Subject: New 1U fibre patch enclosure

We fit out exchange and data rooms, and our patch panels are full. We need a 1U rack enclosure of plug-in fibre cassettes with 144 LC ports in front (48 single-mode, 96 multimode). They are fed by twelve 12-fibre MPO trunks with unpinned plugs, entering at the rear. We expect to take 4,000 a year.

It goes into EIA-310 racks: 482.6 mm over the panel, M6 fixings 465.1 x 31.75 mm apart, 450 mm between posts. It must not touch the units above and below. It may stand 150 mm ahead of the posts, but only 100 mm in some rows (cords not counted), and 400 mm behind them. LC ports follow IEC 61754-20, MPO ports IEC 61754-7.

A technician must get his fingers to any port, so each row has to come at least 90 mm ahead of the others. Plugging in a cord takes up to 15 N, a trunk 10 N, and neither may shift a row. Cords hang on a row with 10 N. People also yank a row to its end with 100 N, lean on its corner with 30 N and knock it sideways with 250 N.

The twelve ports of one trunk must be exchangeable from the aisle without tools while their neighbours stay live, yet hold against a 50 N tug. Trunks should also be reached without tools. Fibre inside is never bent under 30 mm radius, and loss is 1.0 dB a line at most. Rooms run from -20 to +60 °C. We need an earth point.

One fitter lifts it, so please aim for 6.5 kg with everything in. Works cost should be near €450 complete, with no more than €100 of that in the housing, without its cassettes.

Our contract maker is a telecom-hardware firm with moulding, presswork, machining, laser cutting, welding, die casting, extrusion, plating, painting and cable assembly, in house or nearby.

## Design

## 144 ports in 44 mm of height

Twelve trunks of twelve fibres make twelve cassettes of twelve ports. Four cassettes at 97 mm pitch take 388 mm of the 450 between the posts, so there are three rows.

The body is 43.6 high in a 44.45 unit. From the bottom: floor 1.2, gap 1.0, three rows at 13.5 pitch, gap 0.4 and cover 1.2. One pitch holds a 1.2 plate, 0.2 clearance, an 11.4 cassette and 0.7 clearance to the next plate. That 0.7 governs much of what follows.

| Question | Option | At the brief's limits | Verdict |
|---|---|---|---|
| Reaching a port | Fixed face | 9.3 high adapters at 13.5 pitch leave 4.2 for fingers | No |
| | One drawer | Moves every live line; rows stay 4.2 apart | No |
| | Three trays | Each row comes out alone | Chosen |
| Slides | Ball slides | Common ones are 17 high or more; six per unit to buy | No |
| | Moulded rail and runner | Fits 13.5; one rail serves three trays | Chosen |
| Tray plate | Glass-filled nylon, 2.7 thick | Sags about 4 | No |
| | Beaded aluminium, 1.2 | Sags about 0.65 of the 0.7; saves 0.36 kg each | No |
| | Beaded steel, 1.2 | Sags about 0.35 | Chosen |
| Rack ears | Flush with the front | 427 behind the posts | No |
| | Set back | 308 behind, 121 ahead | Chosen |

## Keeping a plate off the row below

The plate spans about 385 between runners and carries about 9 N, itself included. Flat, its section is 122.5 x 1.2³/12 = 17.6 mm⁴, and it sags 5 x 9 x 385³/(384 x 210,000 x 17.6) = 1.8 mm. Three rows of beads 1.5 high raise the section to about 90 mm⁴ and cut the sag to 0.35. The gaps between beads are staggered, so the plate has no line to fold on.

Cords hang on the front edge, where they do most harm. I estimate another 0.8 mm from 10 N there, so a fully corded tray may rest lightly on the cassettes below. That 0.8 alone is over the 0.7, so this stays open: the front edge must be made stiffer, or the cords hung from the hooks at the tray's ends.

## Sliding, holding and stopping

A tongue 4.2 high on each runner slides in a 4.6 groove. Travel is 110, which leaves 209 of tongue in the rail. A push on one tab, 206 off centre, jams only above a friction of 209/(2 x 206) = 0.5. Nylon on acetal stays below that, though one hand needs more force than two.

A bump on a sprung arm, 2.8 x 4.2 in section and 33 from its root, must yield 1.4 to pass a cam. At 5,500 MPa that takes about 5 N a side. Friction of 0.25 on a 45° ramp makes it 16 N for both sides when shut, against a trunk's 10. A 50° ramp gives 20 N when out, against a cord's 15.

A square pawl on a second arm ends the travel. A 100 N yank on one tab falls almost wholly on that side's pawl. This compresses the arm and presses the tooth outward, deeper behind its shoulder: 100/11.8 + 100 x 2.8/5.5 = 59 MPa. At full travel the pawl tips stand 11.5 ahead of the rails, where fingers can press them to take the tray out.

For the sideways knock, the steel plate runs on under the runners and stays 160 inside the rails when the tray is out. If its end takes the reaction, 250 x 139/160 = 217 N, it bears 217 x 53/(1.2 x 20²/6) = 144 MPa where it has narrowed to 20, without the runner's help. Mild steel may yield at 140, so it must taper less.

## Hanging from the ears

If the loaded weight, 59 N, acts at mid-depth, flush ears would carry 59 x 0.21 = 12 Nm. Setting them back brings this to 5.5 Nm. Four pairs of nuts a side let the ears move 40 forward for the tight rows: 81 ahead, 348 behind and 7.8 Nm. Each flange then twists under 3.9 Nm: 3 x 3,900/(43.6 x 2²) = 67 MPa in 2 mm steel. In 1.2 sheet it would be 186, too much for mild steel that may yield at 140, or 81 in shear.

## One cassette per trunk

The cassette slides in under the caps of the guides until it meets a stop, and two arms latch behind posts with 1.0 of overlap. Squeezing the arms, about 5 N each, frees it. Pads stop the squeeze at 1.7 against the outer adapters. As a plain beam the arm is then strained 1.8 %, which ABS bears occasionally; release needs about 1.0 %.

Fibres run round a drum of 30.2 radius. Its draft leaves 30.07 at the top.

## Reaching the trunks

The rear cover pulls off backwards by hand. A finger on each side clicks over a dimple 34 from its root, and yields 0.6. In aluminium it presses with 3 x 70,000 x 1.44 x 0.6/34³ = 4.6 N; at 49, which would do in steel, it would be 1.5. Its tongue fills a notch in the front cover, so taking it off opens the space right up to the trunk ports. Trunks enter between trimmed lips, 400 x 27, and are tied to bridges in the floor with a slack loop that follows the tray.

## Pieces and processes

The yearly 4,000 units mean 12,000 trays and 48,000 cassettes. The €100 for the housing decides for moulded slides, a press tool for the trays, and one ear and one rail that fit either side.

| Piece | No. | Material | Process | What it asks of the shape |
|---|---|---|---|---|
| Base | 1 | DC01, 1.2 | Turret punch, brake, powder coat | One bend radius; nut holes and earth patch masked |
| Front, rear cover | 1 + 1 | Aluminium 5754, 1.2 | Laser, brake, powder coat | Room for the coat at the walls |
| Ear | 2 | DC01, 2 | Die, brake, tumble, powder coat | Symmetry about mid-height |
| Tray | 3 | DC01, 1.2 | Progressive die, powder coat | All tabs bent up |
| Rail | 2 | Acetal | Moulded | Grooves open to one side, cored back |
| Guide | 9 | ABS | Moulded | Parted on its middle plane |
| Runner, left and right | 3 + 3 | PA6-GF30 | Moulded | Spring gaps open along z |
| Cassette base, lid | 12 + 12 | ABS | Moulded | Walls about 1 to 1.2; side core for the seats |

Bought parts are 36 quad LC adapters, 12 MPO adapters with opposed keys (angled single-mode ferrules need them), 12 tested harnesses with pinned MPO plugs, dust plugs and caps, edge trim, clinch nuts, an M4 earth stud with washer and nut, and screws.

## Order of assembly

1. Fit the adapters to the cassette base, plug in the harness, coil it, snap on the lid, test and cap.
2. Press the nuts and stud into the base, fit the trim and hold each rail by its two rear screws. Add the front cover, the other rail screws and the ears.
3. Screw the runners and guides to the trays, then slide the trays in past their pawls.
4. Click in the cassettes, slide on the rear cover and fit its trim.

## Check against the brief

| Target | Verdict |
|---|---|
| 144 LC ports, 12 trunks, 1U, rack fixings | Met: 12 x 12 ports, 48 single-mode on top and 96 multimode below; 43.6 high, 482.6 over the ears, slots 465.1 x 31.75 apart, 435 wide between the posts |
| IEC 61754-20 and 61754-7 | Not shown: the adapters are bought, and their makers must confirm it |
| Clear of neighbouring units | To be tested: 0.4 a side; the floor alone sags an estimated 0.3. The aluminium front cover is screwed to both steel walls, and at 60 °C grows 430 x 40 x 0.000011 = 0.2 more than the base. If the walls lean out with it, it bows up by 0.1/43.6 x 430/4 = 0.25; if the ears hold them upright, by more, which has to be worked out. At -20 °C it bows down as much, with 0.4 to the top row. At the rear, a twist of 0.4/348 = 0.0011 rad in the ears uses up the gap below, so their stiffness must be calculated too |
| Ahead of posts 150 / 100; behind 400 | Met: 121 / 81; 348 at worst |
| Row 90 ahead | Met: 110 |
| Holds against 10 N trunk, 15 N cord | Missed at outer ports and at 60 °C: 16 and 20 N when cool, for a push at mid-width; an outer port loads mostly one side. At 60 °C I expect only 12 to 15 N when out, so a stiff cord may need a hand on the tab. The bumps must sit on strips of spring steel, which 60 °C does not soften: 1 thick, 4 high and 33 long, each pushes with 3 x 210,000 x 4/12 x 1.4/33³ = 8.2 N and holds 8.2 x tan(50° + 14° of friction) = 17 N on its side. Moving a row then takes 34 N with two hands and 34/(1 - 0.25/0.5) = 68 with one; the friction of 0.25 in these sums has to be measured, and how the tongue holds a strip, and the strip its bump, has to be worked out |
| 10 N of cords | Missed by the estimate: the tray may touch the row below until its front edge is stiffer or the hooks bear the cords |
| 100, 30 and 250 N on a tray | To be tested, once the plate's tails are wider for the 250 |
| Cassette exchanged from the aisle, no tools | Met in part: it draws out forwards, but its trunk is first unplugged at the rear unless the slack loop is long. The port lies 230 behind the front, so each loop must give about 300, with 70 for plug and hand; whether twelve fit at 30 radius, and fold back as the cassette goes in, has to be tried |
| 50 N tug | To be tested: 25 N a barb on 3.7 mm² is 7 MPa |
| Trunks reached without tools | Met in part: no tool is needed, but under a deep unit the hand has only about 36 of height; for a lower row, the trays above are pushed forward. Long loops would let the plug come out in front |
| Bend radius 30 | Not shown inside: at -20 °C the drum's 30.07 shrinks by 30 x 40 x 0.00009 = 0.11, before moulding tolerance, so it must be drawn larger; trunk slack depends on the fitter |
| Loss 1.0 dB | To be tested on every line |
| -20 to +60 °C | To be tested; slots give the rails 1.5 for about 1.05 of growth. The rear screw heads move with them, so the rear cover's forks leave them 1.25; with only 0.25 the heads would push the cover back by 1.05 - 0.25 = 0.8 |
| Earth point | Met: M4 stud |
| 6.5 kg | Met: 6.0 kg. The steel trays weigh about 0.55 kg each and are the price of the thin gaps. Both covers are therefore aluminium, still 1.2: with 254 cm³ in the two, steel would add 0.254 x (7.85 - 2.7) = 1.3 kg and make it 7.3. They sag no more than steel ones, being a third as stiff but also a third as heavy. The rear one's snap has to be tried, and the fit of both at -20 °C, where they shrink 430 x 40 x 0.000011 = 0.2 more than the steel base |
| €450, of which €100 housing | Not costed: parts and tools have to be priced before release; served by the shared ear and rail, the tray die and moulded slides |

## Rows that slip and trunks that tether

The model that follows has neither the steel strips for the bumps nor the long loops, for which its room is unproven. Both hold up release. So do the trays' front edges and tails and the cassettes' drums, which are not yet changed in it.

design.py (build123d, millimetres) builds the pieces and their assembly, and ends with product, the parts list, where each made piece names the folder of its shop programs. Its other words: bodies: what moves as one, the first standing still; joins: how the copies of a body hold; joints: a tree, each at 0 in the pose drawn; flexible: thin and springy; stops: copies that meet at the end of a range; followers: pushed along until they touch; cables: drawn only; order: each copy with the way it comes from, and how far; show: about six seconds of the product at work; stands: false if it is held, hung or bolted down; mounted: what a wall, door or bench holds; limbs: a latch, tab or flap that bends as part of its piece; carries: the load of its use; yearly: how many are made in a year; spec: the ratings, loads, sizes and flows of such a product; tools: tool points with their payload. Part 1 of 2:

FILE: design.py
"""1U sliding fibre enclosure: three trays of four MPO-to-LC cassettes, 144 fibres."""

from math import acos, cos, pi, radians, sin, tan

from build123d import *


# Chassis; y = 0 is the front edge of the cover
HALF, DEPTH, HEIGHT = 215, 428, 43.6
T, R = 1.2, 1.2  # sheet, inside bend radius
BEND, MID = T + R, HEIGHT / 2
WALL_X, WALL_H, WALL_FRONT = HALF - T - 0.2, 41.8, 41  # the covers' flanges have room for the coat
WALL_IN = WALL_X - T
SEAM_Y, TONGUE_X, COVER_END, SEAM = 232, 193, 307, 0.6
SLIT_X, SLIT_Y = 195.5, 268  # the seam widens beside the rear cover's tongue
COVER_SLOT, COVER_SLOT_AT = (21, 3.6), (162.5, 5)
SKIRT, REAR_SKIRT = 40, 24  # depth of the covers' side flanges
LIP_X, LIP_H = 210, 7  # rear flanges of the base and the rear cover
TRIM_L, TRIM_H, TRIM_T = 400, 5, 1.2  # trim on these two edges, between which the trunks come in
BRIDGE, BRIDGE_Y, BRIDGE_PITCH, BRIDGES = (22, 5, 3.5), 390, 30, 12  # bridges for the installer's cable ties
CLIP_Y, CLIP_H, CLIP_Z = (358, 399), 10, 12  # tip and root, height and level of the rear cover's spring fingers
DIMPLE_D, DIMPLE_H, DIMPLE_Y = 3, 0.8, 365
M4, STUD_L, STUD_Y, WASHER_T = 4, 12, 395, 1  # earth stud in the right wall

# Ears: EIA-310 / IEC 60297, 19 inch, 1U
PANEL_W, RACK_HOLES, RACK_SLOT = 482.6, (465.1, 31.75), (12, 6.8)
EAR_T, EAR_Y, EAR_L, EAR_CORNER = 2, 119, 123, 2
EAR_HOLE_Y, EAR_PITCH, EAR_HOLE_Z = 145, 40, 10  # the ears can be set one pitch forward
M3, M3_HEAD, M3_CLEAR, M3_SINK, NUT_HOLE = 3, 5.6, 3.4, 6, 4.2  # DIN 965 screws in self-clinching nuts
EAR_HOLES = [(EAR_HOLE_Y + i * EAR_PITCH, MID + s * EAR_HOLE_Z) for i in range(3) for s in (-1, 1)]
WALL_NUTS = [(EAR_HOLE_Y - EAR_PITCH, z) for _, z in EAR_HOLES[:2]] + EAR_HOLES

# Trays; y = 0 is the front of the pull tabs, z = 0 the underside
TRAY_PITCH, TRAVEL, PULLED = 13.5, 110, (38, 65.5, 93)
BAY, BAYS = 97, 4
TRAY_R, TRAY_X = 0.8, 196.5
TRAY_BEND = T + TRAY_R
TAB_X, TAB_H, WING_X, WING_END = (192, 220), 8, 213.5, 34.5
HOOK_W, HOOK_Y = 7.5, 39.5
LUG_Y, LUG_H, LUG_HOLE, SCREW_Z = 4.5, 8.4, 2.5, 5.6
FLOOR_Y, FLOOR_END, REAR_LUG_Y = 28.5, 151, 156.2
BEAD_W, BEAD_R, BEAD_H, BEAD_Y, BEAD_PITCH, BEAD_GAP = 18, 5, 1.5, 55, 37, 6  # three rows of beads keep the plate from sagging
BEAD_ROWS = [(80, 194, 80), (180, 180), (80, 194, 80)]  # their lengths; with the gaps staggered the plate has no line to fold on
BEADS = [((sum(row[:i]) - sum(row[i + 1:]) + (2 * i + 1 - len(row)) * BEAD_GAP) / 2, BEAD_Y + n * BEAD_PITCH, length)
         for n, row in enumerate(BEAD_ROWS) for i, length in enumerate(row)]
BRACE_W, BRACE_END = (40, 10), 310  # the plate runs on under the runners' tails, and takes a sideways push on the open tray
ST22, ST22_HEAD, ST22_HEAD_H, ST22_SINK = 2.2, 3.8, 1.1, 4.4  # ISO 7050 tapping screws, ISO 15065 countersink
ST22_CLEAR, ST22_PILOT, ST22_DEPTH = 2.8, 1.8, 6.2
RUNNER_SCREW_X, RUNNER_SCREWS, RUNNER_PILOT = 192, (11.5, 76, 140, 222, 304), 1.9  # from below; the first holds the pull tab's wing

# Guides and runners, in the tray's y and z
DRAFT = 0.5
GUIDE_W, SHOULDER_Z, CAP_Z, GUIDE_H, RIB = 12, 8.5, 11.1, 12.6, 1.5
CAP_Y, CAP_NOSE, CAP_LEAD, SPINE_Y, SPINE = 35.5, 4, 0.5, 26.5, 1.2  # the caps' noses lead a cassette in, sideways and downward
POST_Y, POST_BACK = (8.6, 11.6), 3.4  # catch posts
GUIDE_END, GUIDE_PEG = REAR_LUG_Y - T - 0.8, 2.5  # a peg in the rear lug leaves the guide's length free
RUNNER_W, RUNNER_WEB, RUNNER_HOLE = TRAY_X - 2 * BAY + GUIDE_W / 2, 1.8, (3.4, 3.5, 5)  # the front hole's size, depth and height
TONGUE_Y, TONGUE_Z, TONGUE_H, TAIL_END, TAIL_FLANGE = 48, 6.1, 4.2, 360, 2.6
TONGUE_W, TONGUE_FRONT_W, LAND = 8, 4.5, 2  # the land runs on behind the spring arms, and bears the tray there
PAWL, DETENT, SPRING_T, SPRING_GAP = (139, 190), (281, 318), 2.8, 2  # tips and roots of the tongue's spring arms
PAWL_Y, BUMP_Y, TOOTH_H, BITE = 156, 285, 2.1, 1.4  # their teeth; a finger presses the pawl's tip, which stands out of the rail at full travel
LEAD_IN, HOLD_SHUT, HOLD_OPEN = (tan(radians(a)) for a in (22, 45, 50))  # slopes of the ramps that hold a tray against a plug going in

# Side rails; x = 0 is the wall, z = 0 the middle of the height
RAIL_Y, RAIL_H, RAIL_WEB, RAIL_PLAY, CAM_H = (40.5, TAIL_END + 3), 37, 2.4, 0.5, 2
RAIL_FACE, GROOVE_H = TRAY_X + RAIL_PLAY - WALL_IN, TONGUE_H + 0.4
GROOVE_FLOOR = TRAY_X + TONGUE_W + TOOTH_H - BITE + CAM_H - WALL_IN
STOP_Y, SHUT_CAM, OPEN_CAM = PAWL_Y - TRAVEL, BUMP_Y - 0.6 - BITE / HOLD_SHUT, BUMP_Y - TRAVEL + 0.6 + BITE / HOLD_OPEN
RAIL_SCREWS = [(y, s * TRAY_PITCH / 2) for y in (58, 265, 325) for s in (-1, 1)]  # the last two hold the rail with the covers off
RAIL_PINS, PIN_D, BOSS_D, BOSS_L, ST29_HEAD, ST29_PILOT = (85, 245), 3.1, 6, 8.5, 5.5, 2.3
WALL_HOLES = [(y, MID + z) for y, z in RAIL_SCREWS[:2]]
WALL_SLOTS, WALL_SLOT = [(y, MID + z) for y, z in RAIL_SCREWS[2:]], (6, M3_CLEAR)  # the rail grows with heat

# Cassette; y = 0 is its front edge, z as in the tray
CASE_X, CASE_L = (BAY - GUIDE_W) / 2 - 0.3, 188  # its trunk port ends at the rear edge of the front cover, clear of the rear cover's tongue
CASE_Z, WALL, SKIN, CASE_CORNER = (3, 11.8), 1.2, 1, 2.5  # underside and rim of the body, which passes over the beads; sides and floor; lid and frame
CASE_FLOOR, CASE_TOP = CASE_Z[0] + WALL, CASE_Z[1] + SKIN
FRAME_Z, FRAME_L, RAMP = 1.4, 12.5, 4  # the closed frame round the LC adapters reaches lower than the body
SLIDE_X, SLIDE_Z, SLIDE_END, SLIDE_LEAD = 45.6, (8.6, 10.8), 120, (6, 0.4, 0.8)  # under the guides' caps; length and depths of their tapers
ARM_T, ARM_ROOT, ARM_TIP, ARM_JOG, BARB_Y, BARB_H = 2.4, 2, -22, 0.5, -16.5, 1.3  # latch arms
PAD_X, PAD_Y = 41.5, (-17.5, -15.5)  # a pad inside each arm meets the outer adapter and ends the squeeze
WINDOW, WINDOW_Y = (2.4, 3.4), 4.2
DRUM_Y, DRUM_R, COIL_R, FAN_R = 98, (29, 30.2), 31, 35  # fibre store; no bend is under R30
FINGER_W, FINGER_L, FINGERS = 6, 5, 3
HOOKS_Y, LEG_W, LEG_T, CATCH_Z, CATCH = (22, 73, 124, 175), 6, 1.1, 5.8, 0.6  # snap hooks of the lid

# LC, IEC 61754-20; the quad adapter has the SC duplex footprint
QUAD_W, QUAD_H, QUAD_L, QUAD_PITCH, QUAD_Y = 25.6, 9.3, 30, 27, -2.8
LC_PITCH, LC_PAIRS, LC_PORT, LC_FRAME, LC_FERRULE, LC_CATCH, LC_AXIS, LC_L = 6.25, 13, 4.69, 4.47, 1.249, 9.9, 3.9, 30
QUADS = [-QUAD_PITCH, 0, QUAD_PITCH]
QUAD_PORTS = [(a * LC_PAIRS + b * LC_PITCH) / 2 for a in (-1, 1) for b in (-1, 1)]
PORTS = [q + p for q in QUADS for p in QUAD_PORTS]
QUAD_OPENING, QUAD_FLANGE, QUAD_BARB = (25.8, CASE_Z[1] - FRAME_Z - SKIN), 0.6, 0.55  # barbs latch in the frame's windows
LC_Z = FRAME_Z + SKIN + (QUAD_OPENING[1] - QUAD_H) / 2 + LC_AXIS

# MPO, IEC 61754-7; the adapter's flange is screwed to the rear wall
MPO_BODY, MPO_FLANGE, MPO_PORT, MPO_SLEEVE = (15.2, 26, 9.8), (25, 3), (12.6, 7.9), (12.4, 7.6)
MPO_RIDGE, MPO_NECK, MPO_CATCH, MPO_L = 9.54, 8.44, 8.3, 34
MPO_SCREWS, MPO_BOSS, MPO_PILOT_L = (-10, 10), (4.4, 8.2), 7.2
MPO_Y, MPO_Z = CASE_L + MPO_FLANGE[1] / 2, (CASE_Z[0] + CASE_TOP) / 2

FRONT, BACK, UP, DOWN = (0, -1, 0), (0, 1, 0), (0, 0, 1), (0, 0, -1)
GUIDES_X = [-BAY, 0, BAY]
BAYS_X = [(i - (BAYS - 1) / 2) * BAY for i in range(BAYS)]
TRAYS = [Vector(0, -out, MID - TONGUE_Z + (1 - i) * TRAY_PITCH) for i, out in enumerate(PULLED)]
CASSETTES = [tray + (x, FLOOR_Y, 0) for tray in TRAYS for x in BAYS_X]


def shape(*corners):
    """A polygon; a third number rounds that corner."""
    with BuildSketch() as s:
        Polygon(*[c[:2] for c in corners], align=None)
        for x, y, radius in (c for c in corners if len(c) == 3):
            fillet(s.vertices().sort_by_distance((x, y, 0))[0], radius)
    return s.sketch


def span(u0, u1, v0, v1, *radius):
    """A rectangle between two values of each axis, with round corners if a radius follows."""
    return shape((u0, v0, *radius), (u1, v0, *radius), (u1, v1, *radius), (u0, v1, *radius))


def at_y(y):
    """The x-z plane at y; it faces the front."""
    return Plane.XZ.offset(-y)


def flange(at, inward, length, height, corner=0, leg=UP, t=T, r=R):
    """A bend and its leg. at: the middle of the sharp outer corner; inward: toward the sheet; leg: the way it points."""
    with BuildPart() as p:
        with BuildSketch(Plane.YZ):
            with Locations((t + r, t + r)):
                Circle(t + r)
                Circle(r, mode=Mode.SUBTRACT)
            add(span(0, t + r, 0, t + r), mode=Mode.INTERSECT)
            add(span(0, t, t + r, height))
        extrude(amount=length / 2, both=True)
        if corner:
            fillet(p.edges().filter_by(Axis.Y).group_by(Axis.Z)[-1], corner)
    return Plane(at, x_dir=Vector(inward).cross(Vector(leg)), z_dir=leg).location * p.part


def make_base():
    """Floor and side walls; the rear part takes the trunks and their slack."""
    end = DEPTH - BEND
    length, width, rise = BRIDGE
    with BuildPart() as p:
        with BuildSketch():
            add(span(0, WALL_X - BEND, WALL_FRONT, end))
        extrude(amount=T)
        add(flange((WALL_X, (WALL_FRONT + end) / 2, 0), (-1, 0, 0), end - WALL_FRONT, WALL_H))
        with BuildSketch(Plane.YZ.offset(WALL_IN)):
            with Locations(WALL_HOLES + [(RAIL_PINS[0], MID)]):
                Circle(M3_CLEAR / 2)
            with Locations(WALL_SLOTS + [(RAIL_PINS[1], MID)]):
                SlotOverall(*WALL_SLOT)
            with Locations(WALL_NUTS):
                Circle(NUT_HOLE / 2)
        extrude(amount=T, mode=Mode.SUBTRACT)
        for x, mode in ((WALL_X, Mode.ADD), (WALL_IN, Mode.SUBTRACT)):  # dimple
            with Locations(Plane((x, DIMPLE_Y, CLIP_Z), z_dir=(1, 0, 0))):
                Cone(DIMPLE_D / 2 + DIMPLE_H, DIMPLE_D / 2, DIMPLE_H, align=(Align.CENTER, Align.CENTER, Align.MIN), mode=mode)
        for z, mode in ((T, Mode.ADD), (0, Mode.SUBTRACT)):  # tie bridges
            with BuildSketch(*[Plane.YZ.offset((i + 0.5) * BRIDGE_PITCH) for i in range(BRIDGES // 2)]):
                with Locations((BRIDGE_Y, z)):
                    Trapezoid(length, rise, 45, align=(Align.CENTER, Align.MIN))
            extrude(amount=width / 2, both=True, mode=mode)
        mirror(about=Plane.YZ)
        add(flange((0, DEPTH, 0), FRONT, 2 * LIP_X, LIP_H))
        with Locations(Plane.YZ.offset(WALL_X)), Locations((STUD_Y, MID)):
            Hole(M4 / 2, T)
    return p.part


def make_front_cover():
    notch, root = TONGUE_X + SEAM, HALF - BEND
    with BuildPart() as p:
        with BuildSketch(Plane.XY.offset(HEIGHT)):
            add(shape((0, 0), (HALF, 0, 1), (HALF, WALL_FRONT - T), (root - T / 2, WALL_FRONT - T), (root - T / 2, WALL_FRONT),
                      (root, WALL_FRONT), (root, COVER_END), (SLIT_X, COVER_END), (SLIT_X, SLIT_Y),
                      (notch, SLIT_Y), (notch, SEAM_Y - SEAM, 2), (0, SEAM_Y - SEAM)))
            with Locations(COVER_SLOT_AT):
                RectangleRounded(*COVER_SLOT, 1, mode=Mode.SUBTRACT)
        extrude(amount=-T)
        add(flange((HALF, (WALL_FRONT + COVER_END) / 2, HEIGHT), (-1, 0, 0), COVER_END - WALL_FRONT, SKIRT, 2, leg=DOWN))
        with Locations(Plane.YZ.offset(HALF)), Locations(WALL_NUTS + WALL_HOLES):
            Hole(M3_CLEAR / 2, T)
        with BuildSketch(Plane.YZ.offset(HALF)), Locations(WALL_SLOTS[:2]):
            SlotOverall(*WALL_SLOT)
        extrude(amount=-T, mode=Mode.SUBTRACT)
        mirror(about=Plane.YZ)
    return p.part


def make_rear_cover():
    """Slides forward over the walls, until its forks lie round two screw heads and its fingers click over the dimples."""
    front, end = COVER_END + SEAM, DEPTH - BEND
    (tip, root), (head_y, head_z) = CLIP_Y, WALL_SLOTS[-1]
    low, high, hem = CLIP_Z - CLIP_H / 2, CLIP_Z + CLIP_H / 2, HEIGHT - REAR_SKIRT
    with BuildPart() as p:
        with BuildSketch(Plane.XY.offset(HEIGHT)):
            add(shape((0, SEAM_Y), (TONGUE_X, SEAM_Y, 2), (TONGUE_X, front), (HALF - BEND, front), (HALF - BEND, end), (0, end)))
        extrude(amount=-T)
        add(flange((HALF, (front + end) / 2, HEIGHT), (-1, 0, 0), end - front, HEIGHT - low, 2, leg=DOWN))
        with BuildSketch(Plane.YZ.offset(HALF)):
            add(shape((front, low), (tip + 2, low), (tip, low + 2), (tip, high, 2), (root, high, 1), (root, hem, 1), (front + 2, hem), (front, hem + 2)))
            SlotCenterPoint((front, head_z), (head_y + 1, head_z), ST29_HEAD + 0.5)  # the heads move back when the rails grow with heat
            with Locations((DIMPLE_Y, CLIP_Z)):
                Circle(DIMPLE_D / 2 + DIMPLE_H - 0.1)
        extrude(amount=-T, mode=Mode.SUBTRACT)
        mirror(about=Plane.YZ)
        add(flange((0, DEPTH, HEIGHT), FRONT, 2 * LIP_X, LIP_H, leg=DOWN))
    return p.part


def make_ear():
    """The right ear, about the middle of its corner; turned over it is the left one."""
    with BuildPart() as p:
        with BuildSketch(Plane.YZ):
            add(shape((2 * EAR_T, -MID), (EAR_L, -MID, EAR_CORNER), (EAR_L, MID, EAR_CORNER), (2 * EAR_T, MID)))
        extrude(amount=EAR_T)
        add(flange((0, 0, 0), BACK, HEIGHT, PANEL_W / 2 - HALF, EAR_CORNER, (1, 0, 0), EAR_T, EAR_T))
        with BuildSketch(Plane.XZ), Locations([(RACK_HOLES[0] / 2 - HALF, s * RACK_HOLES[1] / 2) for s in (-1, 1)]):
            SlotOverall(*RACK_SLOT)
        extrude(amount=-EAR_T, mode=Mode.SUBTRACT)
        with Locations(Plane.YZ.offset(EAR_T)), Locations([(y - EAR_Y, z - MID) for y, z in EAR_HOLES]):
            CounterSinkHole(M3_CLEAR / 2, M3_SINK / 2, EAR_T, 90)
    return p.part


def make_rail():
    """The right rail; turned over it is the left one."""
    (front, back), web = RAIL_Y, GROOVE_FLOOR + RAIL_WEB
    levels = [(0, i * TRAY_PITCH) for i in (-1, 0, 1)]
    outer, inner = GROOVE_H / 2 + RAIL_WEB, GROOVE_H / 2
    with BuildPart() as p:
        with BuildSketch(Plane.YZ.offset(GROOVE_FLOOR)):
            add(span(front, back, -RAIL_H / 2, RAIL_H / 2))
        extrude(amount=-GROOVE_FLOOR, taper=DRAFT)
        with BuildSketch(Plane.YZ):  # cored out between ribs
            ribs = [front + RIB / 2] + [RAIL_PINS[0] + i * EAR_PITCH for i in range(7)] + [back - RIB / 2]
            for a, b in zip(ribs, ribs[1:]):
                add(span(a + RIB / 2, b - RIB / 2, RIB - RAIL_H / 2, RAIL_H / 2 - RIB, 0.8))
        extrude(amount=web, taper=DRAFT, mode=Mode.SUBTRACT)
        for places, d, proud in ((RAIL_SCREWS, BOSS_D, 0), ([(y, 0) for y in RAIL_PINS], PIN_D, T - 0.2)):
            with BuildSketch(Plane.YZ.offset(web)), Locations(places):
                Circle(d / 2)
            extrude(amount=proud - web, taper=DRAFT)
        with BuildSketch(Plane.YZ.offset(GROOVE_FLOOR)), Locations(RAIL_SCREWS):
            Circle(BOSS_D / 2)
        extrude(amount=-BOSS_L - GROOVE_FLOOR, taper=DRAFT)
        with Locations(Plane.YZ), Locations(RAIL_SCREWS):
            Hole(ST29_PILOT / 2)
        with BuildSketch(Plane.YZ.offset(GROOVE_FLOOR)), Locations(levels):  # three grooves, shut at the rear
            add(shape((front, -outer), (back, -outer), (back, outer), (front, outer), (front, inner + 0.5), (front + 2, inner),
                      (TAIL_END, inner), (TAIL_END, -inner), (front + 2, -inner), (front, -inner - 0.5)))
        extrude(amount=RAIL_FACE - GROOVE_FLOOR, taper=DRAFT)
        with BuildSketch(*[Plane.XY.offset(z) for _, z in levels]):  # the stop and the two cams in each groove
            for y, foot, s in ((STOP_Y, 0.05, -1), (SHUT_CAM, CAM_H / HOLD_SHUT, -1), (OPEN_CAM, CAM_H / HOLD_OPEN, 1)):
                with Locations((GROOVE_FLOOR, y)):
                    add(shape(*[(0, -s * foot), (0, s * (0.5 + CAM_H / LEAD_IN)), (-CAM_H, s * 0.5), (-CAM_H, 0)][::s]))
        extrude(amount=inner + 0.2, both=True)
    return p.part

def make_tray():
    """A beaded steel plate; pull tabs, cord hooks and the lugs of the guides are bent up from it."""
    edge, finger, hook = TRAY_X - RUNNER_W, GUIDE_W / 2, WING_X - HOOK_W
    with BuildPart() as p:
        with BuildSketch():
            add(shape((0, FLOOR_Y), (edge, FLOOR_Y, 5), (edge, 8), (TAB_X[0], TRAY_BEND + 1), (TAB_X[0], TRAY_BEND), (TAB_X[1], TRAY_BEND),
                      (TAB_X[1], TRAY_BEND + 1.5), (WING_X, 7), (WING_X, HOOK_Y - TRAY_BEND), (hook, HOOK_Y - TRAY_BEND), (hook, WING_END, 2),
                      (TRAY_X, WING_END, 4), (TRAY_X, BRACE_END, 3), (TRAY_X - BRACE_W[1], BRACE_END, 3), (TRAY_X - BRACE_W[0], FLOOR_END, 12), (0, FLOOR_END)))
            with Locations([(x, 0) for x in GUIDES_X]):
                add(span(-finger, finger, LUG_Y + TRAY_BEND, REAR_LUG_Y - TRAY_BEND))
        extrude(amount=T)
        add(flange((sum(TAB_X) / 2, 0, 0), BACK, TAB_X[1] - TAB_X[0], TAB_H, 1.5, r=TRAY_R))
        add(flange((WING_X - HOOK_W / 2, HOOK_Y, 0), FRONT, HOOK_W, TAB_H, 2, r=TRAY_R))
        with Locations([(RUNNER_SCREW_X, y, 0) for y in RUNNER_SCREWS]), Locations(Rot(180, 0, 0)):
            CounterSinkHole(ST22_CLEAR / 2, ST22_SINK / 2, T, 90)
        mirror(about=Plane.YZ)
        for x in GUIDES_X:
            add(flange((x, LUG_Y, 0), BACK, GUIDE_W, LUG_H, 1, r=TRAY_R))
            add(flange((x, REAR_LUG_Y, 0), FRONT, GUIDE_W, LUG_H, 1, r=TRAY_R))
        with BuildSketch(at_y(REAR_LUG_Y)), Locations([(x, SCREW_Z) for x in GUIDES_X]):
            Circle(LUG_HOLE / 2)
        extrude(amount=REAR_LUG_Y, mode=Mode.SUBTRACT)
        for z, mode in ((T, Mode.ADD), (0, Mode.SUBTRACT)):  # beads
            with BuildSketch(Plane.XY.offset(z)):
                for x, y, length in BEADS:
                    with Locations((x, y)):
                        RectangleRounded(length + 2 * BEAD_H, BEAD_W + 2 * BEAD_H, BEAD_R + BEAD_H)
            extrude(amount=BEAD_H, taper=45, mode=mode)
    return p.part


def bay_wall(width, front, back):
    """One side of a bay, from x = 0 to width: shoulder, groove under a cap, rear stop and catch post."""
    stop = FLOOR_Y + SLIDE_END
    with BuildPart() as p:
        with BuildSketch(Plane.YZ):
            add(shape((front + 1, T), (back - 1, T), (back, T + 1), (back, SHOULDER_Z), (stop + RIB, SHOULDER_Z), (stop + RIB, GUIDE_H), (CAP_Y, GUIDE_H),
                      (CAP_Y, CAP_Z + CAP_LEAD), (CAP_Y + 2 * CAP_NOSE, CAP_Z), (stop, CAP_Z), (stop, SHOULDER_Z), (front, SHOULDER_Z), (front, T + 1)))
        extrude(amount=width, taper=DRAFT)
        with BuildSketch(Plane.XY.offset(GUIDE_H)):
            add(shape((width - CAP_NOSE, CAP_Y), (width, CAP_Y), (width, CAP_Y + CAP_NOSE)))
        extrude(amount=-2 * RIB, mode=Mode.SUBTRACT)
        for (a, b), proud in (((SPINE_Y, stop + 1), SPINE), (POST_Y, width - POST_BACK)):
            with BuildSketch(Plane.YZ):
                add(span(a, b, SHOULDER_Z - 0.5, GUIDE_H - 0.3))
            extrude(amount=proud, taper=DRAFT)
    return p.part

def make_guide():
    """Parts two bays and lies on the beads; its peg goes into a rear lug of the tray, and its front is screwed to another."""
    front, boss, sole = LUG_Y + T, ST22_DEPTH + RIB, T + BEAD_H
    heel = BEAD_Y - BEAD_W / 2 - 1
    with BuildPart() as p:
        add(bay_wall(GUIDE_W / 2, front, GUIDE_END))
        with BuildSketch(Plane.YZ.offset(GUIDE_W / 2)):
            add(shape((heel - sole, 0), (REAR_LUG_Y, 0), (REAR_LUG_Y, sole + 0.05), (heel, sole + 0.05)))
        extrude(amount=-GUIDE_W / 2, taper=DRAFT, mode=Mode.SUBTRACT)
        for margin, web in ((RIB, 2.4), (boss, SPINE)):  # cored out, less deep at the screw
            with BuildSketch(Plane.YZ.offset(GUIDE_W / 2)):
                add(span(front + margin, GUIDE_END - RIB, sole + RIB, SHOULDER_Z - RIB, 0.8))
            extrude(amount=web - GUIDE_W / 2, taper=DRAFT, mode=Mode.SUBTRACT)
        mirror(about=Plane.YZ)
        with Locations(Plane((0, front, SCREW_Z), z_dir=FRONT)):
            Hole(ST22_PILOT / 2, ST22_DEPTH)
        with BuildSketch(at_y(GUIDE_END - 0.2)), Locations((0, SCREW_Z)):
            Circle(ST22 / 2)
        extrude(amount=-GUIDE_PEG - 0.2)
    return p.part


def arm_gaps():
    """The gaps that set two lengths of the left runner's tongue free as spring arms."""
    with BuildPart() as p:
        with BuildSketch(Plane.XY.offset(TONGUE_Z - GROOVE_H / 2)):
            for tip, root in (PAWL, DETENT):
                add(shape((-LAND, tip - SPRING_GAP, 1), (-LAND, root, 1), (SPRING_T - TONGUE_W, root, 1), (SPRING_T - TONGUE_W, tip, 0.5),
                          (-TONGUE_W - 1, tip), (-TONGUE_W - 1, tip - SPRING_GAP)))
        extrude(amount=GROOVE_H, taper=DRAFT)
    return p.part


def make_left_runner():
    """x = 0 is its outer face; the tongue, with its pawl and its detent, lies in the rail's groove."""
    tail, crest = FLOOR_Y + SLIDE_END + 0.5, TONGUE_W + TOOTH_H
    with BuildPart() as p:
        add(bay_wall(RUNNER_W, LUG_Y, REAR_LUG_Y))
        with BuildSketch(Plane.YZ):
            add(span(tail, TAIL_END, T, GUIDE_H))
        extrude(amount=RUNNER_W, taper=DRAFT)
        with BuildSketch(Plane.YZ.offset(RUNNER_W)) as pockets:  # cored out between the screw bosses
            add(span(RUNNER_SCREWS[0], tail - 0.5, T + RIB, SHOULDER_Z - RIB))
            add(span(tail + 1, TAIL_END - RIB, T + TAIL_FLANGE, GUIDE_H - TAIL_FLANGE))
            with Locations([(y, 0) for y in RUNNER_SCREWS]):
                add(span(-2.4, 2.4, T, SHOULDER_Z), mode=Mode.SUBTRACT)
            fillet(pockets.vertices(), 0.8)
        extrude(amount=RUNNER_WEB - RUNNER_W, taper=DRAFT, mode=Mode.SUBTRACT)
        with BuildSketch(Plane.YZ):
            add(span(TONGUE_Y, TAIL_END, TONGUE_Z - TONGUE_H / 2, TONGUE_Z + TONGUE_H / 2))
        extrude(amount=-crest, taper=DRAFT)
        with BuildSketch(Plane.XY.offset(TONGUE_Z)):  # the tongue's edge is cut back, but for two teeth
            add(span(-crest, -TONGUE_W, TONGUE_Y, TAIL_END))
            add(span(-crest, -TONGUE_FRONT_W, TONGUE_Y, PAWL[0] - SPRING_GAP / 2))
            with Locations((-TONGUE_W, PAWL_Y)):  # square to the front, a ramp to the rear
                add(shape((0, 0), (0, 1.2 + TOOTH_H / LEAD_IN), (-TOOTH_H, 1.2), (-TOOTH_H, 0)), mode=Mode.SUBTRACT)
            with Locations((-TONGUE_W, BUMP_Y)):  # a ramp each way
                add(shape((0, -0.5 - TOOTH_H / HOLD_SHUT), (0, 0.5 + TOOTH_H / HOLD_OPEN), (-TOOTH_H, 0.5), (-TOOTH_H, -0.5)), mode=Mode.SUBTRACT)
        extrude(amount=TONGUE_H, both=True, mode=Mode.SUBTRACT)
        add(arm_gaps(), mode=Mode.SUBTRACT)
        with Locations([(TRAY_X - RUNNER_SCREW_X, y, T) for y in RUNNER_SCREWS]), Locations(Rot(180, 0, 0)):
            Hole(RUNNER_PILOT / 2, ST22_DEPTH)
        with Locations(Plane((RUNNER_W / 2, LUG_Y, RUNNER_HOLE[2]), z_dir=FRONT)):
            Hole(RUNNER_HOLE[0] / 2, RUNNER_HOLE[1])
    return p.part


def make_right_runner():
    return mirror(make_left_runner(), Plane.YZ)


def case_outline(front):
    return shape((-CASE_X, front), (CASE_X, front), (CASE_X, CASE_L, CASE_CORNER), (-CASE_X, CASE_L, CASE_CORNER))


def mpo_notch():
    """The MPO adapter is as high as the cassette, and lies in a notch of its floor and lid."""
    return span(-MPO_BODY[0] / 2 - 0.15, MPO_BODY[0] / 2 + 0.15, MPO_Y - MPO_BODY[1] / 2 - 0.2, CASE_L + 1)


def case_hollow():
    """The room inside the cassette; its floor is lower under the plugs, and falls toward the frame."""
    sill, seat, stroke = FRAME_Z + SKIN, CASE_Z[0] + SKIN, 18
    with BuildPart() as p:
        with BuildSketch(Plane.XY.offset(CASE_Z[1])):
            add(span(WALL - CASE_X, CASE_X - WALL, FRAME_L, CASE_L - WALL, CASE_CORNER - WALL))
        extrude(amount=CASE_FLOOR - CASE_Z[1], taper=DRAFT)
        fillet(p.edges().group_by(Axis.Z)[0], 0.4)
        with BuildSketch(Plane.YZ):
            add(shape((FRAME_L + 0.1, sill), (FRAME_L + 0.3, sill), (FRAME_L + RAMP, seat), (FRAME_L + RAMP + stroke, seat),
                      (FRAME_L + RAMP + stroke + 1, CASE_FLOOR), (FRAME_L + 0.1, CASE_FLOOR + 1)))
        extrude(amount=QUAD_PITCH + QUAD_OPENING[0] / 2, both=True)
        with BuildSketch(Plane.XY.offset(CASE_FLOOR)):
            add(span(-MPO_BODY[0] / 2, MPO_BODY[0] / 2, MPO_Y - MPO_L - stroke, CASE_L - 2 * WALL))
        extrude(amount=seat - CASE_FLOOR)
        with BuildSketch(Plane.XY.offset(CASE_Z[1])):
            add(mpo_notch())
        extrude(amount=CASE_Z[0] - CASE_Z[1], taper=DRAFT)
    return p.part


def quad_openings():
    """The three seats of the LC adapters, through the frame; they are parallel, so that the adapters do not rock."""
    with BuildPart() as p:
        with BuildSketch(Plane.XZ), Locations([(x, FRAME_Z + SKIN) for x in QUADS]):
            Rectangle(*QUAD_OPENING, align=(Align.CENTER, Align.MIN))
        extrude(amount=-FRAME_L - 0.2)
    return p.part


def finger_windows():
    """The openings through the floor under the fibre fingers."""
    with BuildPart() as p:
        with BuildSketch(Plane.XY.offset(CASE_Z[0])), Locations((0, DRUM_Y)), PolarLocations(0, FINGERS, 90):
            add(span(DRUM_R[1] - 0.3, DRUM_R[1] + FINGER_L + 0.5, -FINGER_W / 2 - 0.5, FINGER_W / 2 + 0.5))
        extrude(amount=CASE_Z[1] - CASE_Z[0] - SKIN, taper=DRAFT)
    return p.part


def make_cassette_base():
    """The LC adapters clip into its frame. The two arms latch behind the guides' posts, and are squeezed together to draw it out."""
    (bottom, rim), (low, high), (lead, under, over) = CASE_Z, SLIDE_Z, SLIDE_LEAD
    side, tip, crest = CASE_X - 0.5, SLIDE_X - ARM_JOG, SLIDE_X + BARB_H
    with BuildPart() as p:
        with BuildSketch(Plane.XY.offset(high)) as outline:
            add(case_outline(-1))
        extrude(amount=FRAME_Z - high, taper=DRAFT)
        extrude(outline.sketch, amount=CASE_TOP - high)
        with BuildSketch(Plane.YZ):  # the frame stands above the rim and below the floor; the rear edge is bevelled
            add(shape((0, FRAME_Z), (FRAME_L, FRAME_Z), (FRAME_L + RAMP, bottom), (CASE_L - 1, bottom), (CASE_L + 1, bottom + 2),
                      (CASE_L + 1, rim), (FRAME_L, rim), (FRAME_L, CASE_TOP), (0, CASE_TOP)))
        extrude(amount=BAY, both=True, mode=Mode.INTERSECT)
        add([case_hollow(), quad_openings()], mode=Mode.SUBTRACT)
        with BuildSketch(Plane.XY.offset(FRAME_Z)), Locations([(x, WINDOW_Y) for x in PORTS]):
            Rectangle(*WINDOW)
        extrude(amount=CASE_TOP - FRAME_Z, mode=Mode.SUBTRACT)
        with BuildPart():  # side slides, which end in the latch arms
            with BuildSketch(Plane.XY.offset(low)):
                add(shape((side, ARM_ROOT), (SLIDE_X - ARM_T, ARM_ROOT, 0.5), (SLIDE_X - ARM_T, -3, 10), (tip - ARM_T, -9, 10), (tip - ARM_T, ARM_TIP, 0.8),
                          (tip, ARM_TIP, 0.8), (tip, BARB_Y), (crest, BARB_Y), (crest, BARB_Y + 0.8), (tip, BARB_Y + 4.5), (tip, -9, 10), (SLIDE_X, -3, 10),
                          (SLIDE_X, SLIDE_END - lead), (SLIDE_X - 1, SLIDE_END), (side, SLIDE_END)))
                add(shape((PAD_X, PAD_Y[1]), (PAD_X, PAD_Y[0]), (PAD_X + 2, PAD_Y[0] - 2), (PAD_X + 2, PAD_Y[1] + 2)))
                mirror(about=Plane.YZ)
            extrude(amount=CASE_TOP - low)
            with BuildSketch(Plane.YZ):
                add(shape((ARM_TIP, low), (SLIDE_END - lead, low), (SLIDE_END, low + under), (SLIDE_END, high - over), (SLIDE_END - lead, high),
                          (CAP_Y - FLOOR_Y - 1, high), (CAP_Y - FLOOR_Y - 1, CASE_TOP), (ARM_TIP, CASE_TOP)))
            extrude(amount=BAY, both=True, mode=Mode.INTERSECT)
        with BuildSketch(Plane.XY.offset(bottom)):  # notches for the lid's hooks
            with Locations([(s * CASE_X, y) for s in (-1, 1) for y in HOOKS_Y]):
                Rectangle(2 * WALL + 0.4, LEG_W + 0.4)
        extrude(amount=CATCH_Z + 0.1 - bottom, taper=DRAFT, mode=Mode.SUBTRACT)
        with BuildSketch(Plane.XY.offset(CASE_FLOOR)), Locations([(x, CASE_L - 0.5) for x in MPO_SCREWS]):  # screw bosses
            Rectangle(MPO_BOSS[0], MPO_BOSS[1] - 0.5, align=(Align.CENTER, Align.MAX))
        extrude(amount=MPO_Z + MPO_BOSS[0] / 2 - CASE_FLOOR, taper=DRAFT)
        with Locations([Plane((x, CASE_L, MPO_Z), z_dir=BACK) for x in MPO_SCREWS]):
            Hole(ST22_PILOT / 2, MPO_PILOT_L)
        with BuildSketch(Plane.XY.offset(CASE_FLOOR)), Locations((0, DRUM_Y)):  # drum that limits the fibres' bend
            Circle(DRUM_R[1])
        extrude(amount=rim - CASE_FLOOR, taper=2 * DRAFT)
        with BuildSketch(Plane.XY.offset(rim)), Locations((0, DRUM_Y)):
            Circle(DRUM_R[0])
        extrude(amount=CASE_FLOOR - rim, taper=2 * DRAFT, mode=Mode.SUBTRACT)
        with BuildSketch(Plane.XY.offset(rim)), Locations((0, DRUM_Y)), PolarLocations(0, FINGERS, 90):
            add(span(DRUM_R[0] + 0.5, DRUM_R[1] + FINGER_L, -FINGER_W / 2, FINGER_W / 2))
        extrude(amount=-SKIN)
        add(finger_windows(), mode=Mode.SUBTRACT)
    return p.part


def hook_windows():
    """The notches in the lid's edges, down to the barbs."""
    with BuildPart() as p:
        with BuildSketch(Plane.XY.offset(CASE_TOP)):
            with Locations([(s * CASE_X, y) for s in (-1, 1) for y in HOOKS_Y]):
                Rectangle(2 * WALL + 0.5, LEG_W + 0.6)
        extrude(amount=CATCH_Z - CASE_TOP, taper=DRAFT)
    return p.part


def make_cassette_lid():
    """It lies on the rim behind the frame"""
    under, barb, foot = CASE_Z[1], CASE_X - WALL + CATCH, CASE_FLOOR + 0.2
    leg = CASE_X - WALL - 0.2 - LEG_T
    with BuildPart() as p:
        with BuildSketch(Plane.XY.offset(under)), Locations([(0, y) for y in HOOKS_Y]):  # hooks
            add(span(leg, barb, -LEG_W / 2, LEG_W / 2))
        extrude(amount=foot - under, taper=DRAFT)
        chamfer(p.edges().filter_by(Axis.Y).group_by(Axis.Z)[0].group_by(Axis.X)[-1], 0.8)
        mirror(about=Plane.YZ)
        with BuildSketch(Plane.XY.offset(under)):
            add(case_outline(FRAME_L + 0.2))
            add(mpo_notch(), mode=Mode.SUBTRACT)
        extrude(amount=SKIN)
        add(hook_windows(), mode=Mode.SUBTRACT)
        with BuildSketch(Plane.XY.offset(under)), Locations((0, DRUM_Y)):  # spigot in the drum
            Circle(DRUM_R[0] - 0.15)
            Circle(DRUM_R[0] - 1.15, mode=Mode.SUBTRACT)
        extrude(amount=-1.5)
    return p.part


def make_lc_adapter():
    """Quad adapter about the plane where the ferrules meet."""
    ports = [(x, 0) for x in QUAD_PORTS]
    top = QUAD_H - LC_AXIS
    with BuildPart() as p:
        with BuildSketch(Plane.XZ):
            add(span(-QUAD_W / 2, QUAD_W / 2, -LC_AXIS, top))
        extrude(amount=QUAD_L / 2)
        with BuildSketch(at_y(-1.2)), Locations(ports):
            Rectangle(LC_PORT, LC_PORT)
            add(span(-2.2, 2.2, 0, 3.3))
            add(span(-1.2, 1.2, 0, 4.6))
        extrude(amount=QUAD_L, mode=Mode.SUBTRACT)
        with BuildSketch(Plane.XY.offset(top)), Locations(ports):  # windows that form the catches
            for s in (-1, 1):
                add(span(s * 1.2, s * 2.2, -LC_CATCH, 3.2 - LC_CATCH))
        extrude(amount=-3, mode=Mode.SUBTRACT)
        with BuildSketch(Plane.XZ), Locations(ports):  # sleeve holders
            Circle(1.4)
        extrude(amount=4)
        mirror(about=Plane.XZ)
        with Locations(Plane.XZ), Locations(ports):
            Cylinder(0.63, 10, mode=Mode.SUBTRACT)
        catch = WINDOW_Y - WINDOW[1] / 2 + 0.05 - QUAD_Y
        for z, s in ((top, 1), (-LC_AXIS, -1)):  # flange and two barbs, above and below
            with BuildSketch(Plane.XY.offset(z)):
                add(span(-QUAD_W / 2, QUAD_W / 2, -1.5, -QUAD_Y))
            extrude(amount=s * QUAD_FLANGE)
            with BuildSketch(*[Plane.YZ.offset(x) for x in QUAD_PORTS[1:3]]), Locations((catch, z)):
                add(shape(*[(0, 0), (3, 0), (0.8, s * QUAD_BARB), (0, s * QUAD_BARB)][::s]))
            extrude(amount=WINDOW[0] / 2 - 0.1, both=True)
        with Locations((0, 0, top + QUAD_FLANGE)):  # seam between the two pairs
            Box(0.4, QUAD_L, 2 * QUAD_FLANGE + 0.6, mode=Mode.SUBTRACT)
    return p.part


def make_dust_plug():
    """y = 0 is the mouth of the port."""
    with BuildPart() as p:
        with BuildSketch(Plane.XZ):
            Rectangle(LC_PORT + 0.02, LC_PORT + 0.02)
        extrude(amount=-6)
        with BuildSketch(Plane.XZ):
            Circle(2.7)
        extrude(amount=3.2)
        with BuildSketch(Plane.XZ):
            add(shape((-2, 1), (2, 1), (0.4, 4.8), (-0.4, 4.8)))
        extrude(amount=1.4)
        with Locations(at_y(-3.2)):
            Hole(1.3, 2)
    return p.part


def make_lc_plug():
    """y = 0 is the end of the ferrule, as mated; inside the cassette"""
    with BuildPart() as p:
        with BuildSketch(at_y(1.3)):
            Rectangle(LC_FRAME, LC_FRAME)
        extrude(amount=-18)
        with Locations(at_y(1.3)):
            Hole(1.55, 3.5)
        with BuildSketch(Plane.XZ):
            Circle(LC_FERRULE / 2)
        extrude(amount=-5)
        with BuildSketch(at_y(19.3)):  # boot
            Circle(2)
        extrude(amount=19.3 - LC_L, taper=6)
        with BuildSketch(Plane.YZ):  # latch
            add(shape((2, 2.2), (4, 2.2), (5, 2.7), (17.5, 3.9), (17.5, 4.6), (4, 3.3)))
        extrude(amount=1.1, both=True)
        with BuildSketch(Plane.YZ):
            add(shape((7.5, 3), (LC_CATCH - 0.02, 3.2), (LC_CATCH - 0.02, 3.8), (9, 3.7)))
        extrude(amount=2.15, both=True)
    return p.part


def make_mpo_adapter():
    """Key up to key down, as angled single-mode ferrules need it"""
    width, length, height = MPO_BODY
    with BuildPart() as p:
        with BuildSketch(Plane.XZ):
            Rectangle(width, height)
            Rectangle(MPO_RIDGE + 0.2, 5.2, mode=Mode.SUBTRACT)
            add(span(-1.3, 1.3, 0, 3.4), mode=Mode.SUBTRACT)  # keyway
        extrude(amount=length / 2)
        with BuildSketch(at_y(-2)):
            Rectangle(*MPO_PORT)
        extrude(amount=length, mode=Mode.SUBTRACT)
        with BuildSketch():  # latch arms
            inner = MPO_RIDGE / 2 + 0.1
            add(shape((inner, -2), (inner, -MPO_CATCH), (MPO_NECK / 2 + 0.05, -MPO_CATCH), (MPO_NECK / 2 + 0.05, -9), (inner, -10.4), (5.7, -10.4), (5.7, -2)))
            mirror(about=Plane.YZ)
        extrude(amount=1.5, both=True)
        add(p.part.rotate(Axis.X, 180))
        with BuildSketch(Plane.XZ):  # flange
            Rectangle(MPO_FLANGE[0], height)
            Rectangle(width, height, mode=Mode.SUBTRACT)
            with Locations([(x, 0) for x in MPO_SCREWS]):
                Circle(ST22 / 2 + 0.1, mode=Mode.SUBTRACT)
        extrude(amount=MPO_FLANGE[1] / 2, both=True)
    return p.part


def make_mpo_plug():
    """y = 0 is the end of the ferrule, as mated; the boot points to the front."""
    with BuildPart() as p:
        for y0, y1, section in ((0, 1, (6.4, 2.5)), (0.3, MPO_CATCH - 0.02, (MPO_RIDGE, 5)), (8, 11, (MPO_NECK, 5)), (11, 23, MPO_SLEEVE), (23, 26, (10, 6))):
            with BuildSketch(at_y(-y0)):
                Rectangle(*section)
            extrude(amount=y1 - y0)
        with BuildSketch(at_y(-26)):
            Rectangle(7, 4.5)
        extrude(amount=MPO_L - 26, taper=8)
        with BuildSketch(at_y(-0.3)):  # key
            add(span(-1.2, 1.2, 0, 3.3))
        extrude(amount=7)
        with BuildSketch(Plane.XZ), GridLocations(4.6, 0, 2, 1):  # guide pins
            Circle(0.35)
        extrude(amount=-2)
    return p.part


def make_mpo_cap():
    """y = 0 is the mouth of the port."""
    with BuildPart() as p:
        with BuildSketch(at_y(-2.4)):
            Rectangle(MPO_PORT[0] + 0.02, MPO_PORT[1] + 0.02)
        extrude(amount=-2.4)
        with BuildSketch(Plane.XZ):
            Rectangle(MPO_PORT[0] + 1.4, MPO_PORT[1] + 0.02)
        extrude(amount=-1)
        with BuildSketch(Plane.XZ):
            Rectangle(10, 3)
        extrude(amount=-9)
    return p.part

def make_screw(d, length, head, pan=0, tip=0.3, sink=0):
    """A cross-recessed screw: pan is the height of a pan head, sink that of a countersunk one."""
    crown = [(head / 2, 0), (head / 2, pan, pan * 0.45), (0, pan)] if pan else [(head / 2, (head - d) / 2 - sink), (head / 2, 0), (0, 0)]
    with BuildPart() as p:
        with BuildSketch(Plane.XZ):
            add(shape((0, -length), (d / 2 - tip, -length), (d / 2, 2 * tip - length), (d / 2, -sink), *crown))
        revolve()
        with BuildSketch(Plane.XY.offset(pan)):
            for angle in (45, 135):
                Rectangle(0.55 * head, 0.14 * head, rotation=angle)
        extrude(amount=-0.2 * head, mode=Mode.SUBTRACT)
    return p.part


def make_nut():
    """Self-clinching nut."""
    with BuildPart() as p:
        Cylinder(3.15, 1.5, align=(Align.CENTER, Align.CENTER, Align.MIN))
        Cylinder(NUT_HOLE / 2, 0.9, align=(Align.CENTER, Align.CENTER, Align.MAX))
        Hole(M3 / 2)
    return p.part


def make_edge_trim():
    """A channel whose jaws close toward their lips; z = 0 is the edge of the sheet that it grips."""
    with BuildPart() as p:
        with BuildSketch(Plane.YZ):
            add(span(-T / 2 - TRIM_T, T / 2 + TRIM_T, TRIM_T - TRIM_H, TRIM_T, 0.5))
            add(shape((0.25 - T / 2, -TRIM_H), (T / 2 - 0.25, -TRIM_H), (T / 2, 0), (-T / 2, 0)), mode=Mode.SUBTRACT)
        extrude(amount=TRIM_L / 2, both=True)
    return p.part


def make_earth_stud():
    """Self-clinching."""
    with BuildPart() as p:
        Cylinder(M4 / 2, STUD_L, align=(Align.CENTER, Align.CENTER, Align.MIN))
        chamfer(p.edges().sort_by(Axis.Z)[-1], 0.45)
    return p.part


def make_earth_washer():
    with BuildPart() as p:
        Cylinder(4, WASHER_T, align=(Align.CENTER, Align.CENTER, Align.MIN))
        Hole(2.15)
    return p.part


def make_earth_nut():
    with BuildPart() as p:
        with BuildSketch():
            RegularPolygon(3.5, 6, major_radius=False)
        extrude(amount=3.2)
        Hole(M4 / 2)
    return p.part


def fibre(body, origin, x, colour, level):
    """One fibre of a harness: from the MPO boot round the drum to its LC boot."""
    z, reach = LC_Z + level, COIL_R + FAN_R
    enter, leave = -acos(FAN_R / reach), acos(min(1, (x + FAN_R) / reach))
    turns = [enter, *(i * pi / 2 for i in range(4)), 2 * pi] + ([2 * pi + leave] if leave else [])
    way = [((0, MPO_Y - MPO_L, MPO_Z), FRONT)]
    way += [((COIL_R * cos(a), DRUM_Y - COIL_R * sin(a), z), (-sin(a), -cos(a), 0)) for a in turns]
    way += [((x, DRUM_Y - reach * sin(leave), LC_Z + level * cos(leave)), FRONT)] if leave else []
    way += [((x, QUAD_Y + LC_L, LC_Z), FRONT)]
    return {"d": 0.25, "finish": f"{colour} plastic", "through": [[body, list(origin + at), list(heading)] for at, heading in way]}


def facing(at, way):
    """The place of a screw whose head looks along way."""
    return Plane(at, z_dir=way).location


if __name__ == "__main__":
    ear, rail, tray, guide, runner = make_ear(), make_rail(), make_tray(), make_guide(), make_left_runner()
    right_runner, case, lid = make_right_runner(), make_cassette_base(), make_cassette_lid()
    quad, dust_plug, lc_plug = make_lc_adapter(), make_dust_plug(), make_lc_plug()
    mpo_adapter, mpo_plug, mpo_cap = make_mpo_adapter(), make_mpo_plug(), make_mpo_cap()
    ear_screw, rail_screw = make_screw(M3, 6, M3_HEAD, sink=(M3_SINK - M3) / 2), make_screw(2.9, 9.5, ST29_HEAD, 2.4, 1.1)
    guide_screw, mpo_screw = (make_screw(ST22, length, 4.2, 1.8, 0.9) for length in (6.5, 9.5))

    runner_screw, nut, trim = make_screw(ST22, 6.5, ST22_HEAD, tip=0.9, sink=ST22_HEAD_H), make_nut(), make_edge_trim()
    sides = ((-1, 180), (1, 0))
    assembly = Compound(children=[
        Location() * make_base(),  # Base-1
        Location() * make_front_cover(),  # Front cover-1
        Location() * make_rear_cover(),  # Rear cover-1
        facing((WALL_X, STUD_Y, MID), (-1, 0, 0)) * make_earth_stud(),  # Earth stud-1
        facing((WALL_IN, STUD_Y, MID), (-1, 0, 0)) * make_earth_washer(),  # Earth washer-1
        facing((WALL_IN - WASHER_T, STUD_Y, MID), (-1, 0, 0)) * make_earth_nut(),  # Earth nut-1
        *[Location((0, DEPTH - T / 2, z), (0, turn, 0)) * trim for z, turn in ((LIP_H, 0), (HEIGHT - LIP_H, 180))],  # Edge trim
        *[facing((s * WALL_IN, y, z), (-s, 0, 0)) * nut for s in (-1, 1) for y, z in WALL_NUTS],  # Clinch nut
        *[Location((s * HALF, EAR_Y, MID), (0, turn, 0)) * ear for s, turn in sides],  # Ear
        *[Location((s * WALL_IN, 0, MID), (0, turn, 0)) * rail for s, turn in sides],  # Rail
        *[facing((s * (HALF + EAR_T), y, z), (s, 0, 0)) * ear_screw for s in (-1, 1) for y, z in EAR_HOLES],  # Ear screw
        *[facing((s * (HALF if y < COVER_END else WALL_X), y, MID + z), (s, 0, 0)) * rail_screw for s in (-1, 1) for y, z in RAIL_SCREWS],  # Rail screw
        *[Location(t) * tray for t in TRAYS],  # Tray
        *[Location(t + (x, 0, 0)) * guide for t in TRAYS for x in GUIDES_X],  # Guide
        *[Location(t + (-TRAY_X, 0, 0)) * runner for t in TRAYS],  # Left runner
        *[Location(t + (TRAY_X, 0, 0)) * right_runner for t in TRAYS],  # Right runner
        *[facing(t + (x, LUG_Y, SCREW_Z), FRONT) * guide_screw for t in TRAYS for x in GUIDES_X],  # Guide screw
        *[facing(t + (s * RUNNER_SCREW_X, y, 0), DOWN) * runner_screw for t in TRAYS for s in (-1, 1) for y in RUNNER_SCREWS],  # Runner screw
        *[Location(c) * case for c in CASSETTES],  # Cassette base
        *[Location(c) * lid for c in CASSETTES],  # Cassette lid
        *[Location(c + (x, QUAD_Y, LC_Z)) * quad for c in CASSETTES[:BAYS] for x in QUADS],  # Blue LC adapter
        *[Location(c + (x, QUAD_Y, LC_Z)) * quad for c in CASSETTES[BAYS:] for x in QUADS],  # Aqua LC adapter
        *[Location(c + (x, QUAD_Y - QUAD_L / 2, LC_Z)) * dust_plug for c in CASSETTES for x in PORTS],  # Dust plug
        *[Location(c + (x, QUAD_Y, LC_Z)) * lc_plug for c in CASSETTES for x in PORTS],  # LC plug
        *[Location(c + (0, MPO_Y, MPO_Z)) * mpo_adapter for c in CASSETTES],  # MPO adapter
        *[Location(c + (0, MPO_Y, MPO_Z)) * mpo_plug for c in CASSETTES],  # MPO plug
        *[Location(c + (0, MPO_Y + MPO_BODY[1] / 2, MPO_Z)) * mpo_cap for c in CASSETTES],  # MPO dust cap
        *[facing(c + (x, CASE_L + MPO_FLANGE[1], MPO_Z), BACK) * mpo_screw for c in CASSETTES for x in MPO_SCREWS],  # MPO screw
    ])


def copies(name, n, each):
    """The n-th set of copies of a piece."""
    return [f"{name}-{(n - 1) * each + i + 1}" for i in range(each)]


def quads(n):
    return copies("Blue LC adapter", n, 3) if n <= BAYS else copies("Aqua LC adapter", n - BAYS, 3)


def thread(d, pitch, start, length):
    return [{"male": True, "d": d, "pitch": pitch, "from": [0, 0, -start], "to": [0, 0, -length]}]


STEEL, BLACK_ABS, WHITE_ABS = ({"material": m, "finish": f} for m, f in (("steel DC01", "#2c2c2e paint"), ("ABS", "#242426 plastic"), ("ABS", "white plastic")))
NYLON = {"material": "PA6-GF30", "finish": BLACK_ABS["finish"]}
ALUMINIUM = {"material": "aluminium 5754", "finish": STEEL["finish"]}
SCREW = {"material": "steel", "finish": "blackened steel"}
COLOURS = "blue orange green brown grey white red black yellow purple pink #40d0d0".split()
ARM_SWING, PAWL_SWING, DETENT_SWING = 5, 3.3, 3.3
bodies, joints, stops, limbs, followers, cables = {"frame": ["Base-1"]}, [], [], [], [], []
joins = [["Rear cover-1", "Base-1", "snap"], ["Earth stud-1", "Base-1", "press"], ["Edge trim-1", "Base-1", "clamp"], ["Edge trim-2", "Rear cover-1", "clamp"]]
joins += [[nut_n, "Base-1", "press"] for nut_n in copies("Clinch nut", 1, 2 * len(WALL_NUTS))]
order = [
    {"put": ["Base-1"]},
    *[{"put": copies("Clinch nut", i, len(WALL_NUTS)), "from": [-s, 0, 0], "travel": 3} for i, s in ((1, -1), (2, 1))],
    {"put": ["Earth stud-1"], "from": [1, 0, 0], "travel": 14},
    *[{"put": [name], "from": [-1, 0, 0], "travel": 14} for name in ("Earth washer-1", "Earth nut-1")],
    {"put": ["Edge trim-1"], "from": UP, "travel": 45},
    *[{"put": [f"Rail-{i}"], "path": [[-3 * s, 0, 0], [0, 0, 45]]} for i, s in ((1, -1), (2, 1))],
    *[{"put": copies("Rail screw", i, len(RAIL_SCREWS))[-2:], "from": [s, 0, 0], "travel": 12} for i, s in ((1, -1), (2, 1))],
    {"put": ["Front cover-1"], "from": UP, "travel": 45},
    *[{"put": names, "from": [s, 0, 0], "travel": 12} for i, s in ((1, -1), (2, 1))
      for names in (copies("Rail screw", i, len(RAIL_SCREWS))[:-2], [f"Ear-{i}"], copies("Ear screw", i, len(EAR_HOLES)))],
]

for n, (at, out) in enumerate(zip(TRAYS, PULLED), 1):
    name, runners, screws = f"tray {n}", [f"Left runner-{n}", f"Right runner-{n}"], copies("Guide screw", n, 3)
    bodies[name] = [f"Tray-{n}", *runners, *copies("Guide", n, 3), *screws, *copies("Runner screw", n, 2 * len(RUNNER_SCREWS))]
    # The range is the stroke in use; with both pawls pressed in a tray comes right out
    joints += [{"name": name, "type": "slide", "on": "frame", "moves": name, "at": list(at + (0, PAWL_Y, TONGUE_Z)), "axis": FRONT, "range": [-out, TRAVEL - out]}]
    stops += [{"joint": name, "at": end, "between": [what, "Rail-1"]} for end, what in ((-out, runners[0]), (TRAVEL - out, f"pawl {n}L"))]
    for i, s in enumerate((-1, 1)):
        limbs += [{"name": f"{arm} {n}{'LR'[i]}", "of": runners[i], "axis": [0, 0, -s], "range": [0, swing],
                   "at": list(at + (s * (TRAY_X + TONGUE_W - SPRING_T / 2), root - 1, TONGUE_Z)),
                   "box": [[s * TONGUE_W - SPRING_T - 1, tip - 1, TONGUE_Z - GROOVE_H / 2], [s * TONGUE_W + SPRING_T + 1, root - 1, TONGUE_Z + GROOVE_H / 2]]}
                  for arm, (tip, root), swing in (("pawl", PAWL, PAWL_SWING), ("detent", DETENT, DETENT_SWING))]
        followers += [{"joint": f"detent {n}{'LR'[i]}", "between": [runners[i], f"Rail-{i + 1}"], "toward": -1}]
    order += [{"group": name, "steps": [
        {"put": [f"Tray-{n}"]},
        {"put": runners, "from": UP, "travel": 15},
        {"put": copies("Runner screw", n, 2 * len(RUNNER_SCREWS)), "from": DOWN, "travel": 10},
        {"put": copies("Guide", n, 3), "turn": {"at": list(at + (0, REAR_LUG_Y - T / 2, T + BEAD_H)), "axis": [1, 0, 0], "angle": -3.5}, "path": [[0, -3, 0], [0, 0, 15]]},
        {"put": screws, "from": FRONT, "travel": 12}]},
        {"put": [f"@{name}"], "from": FRONT, "travel": TAIL_END + 10}]
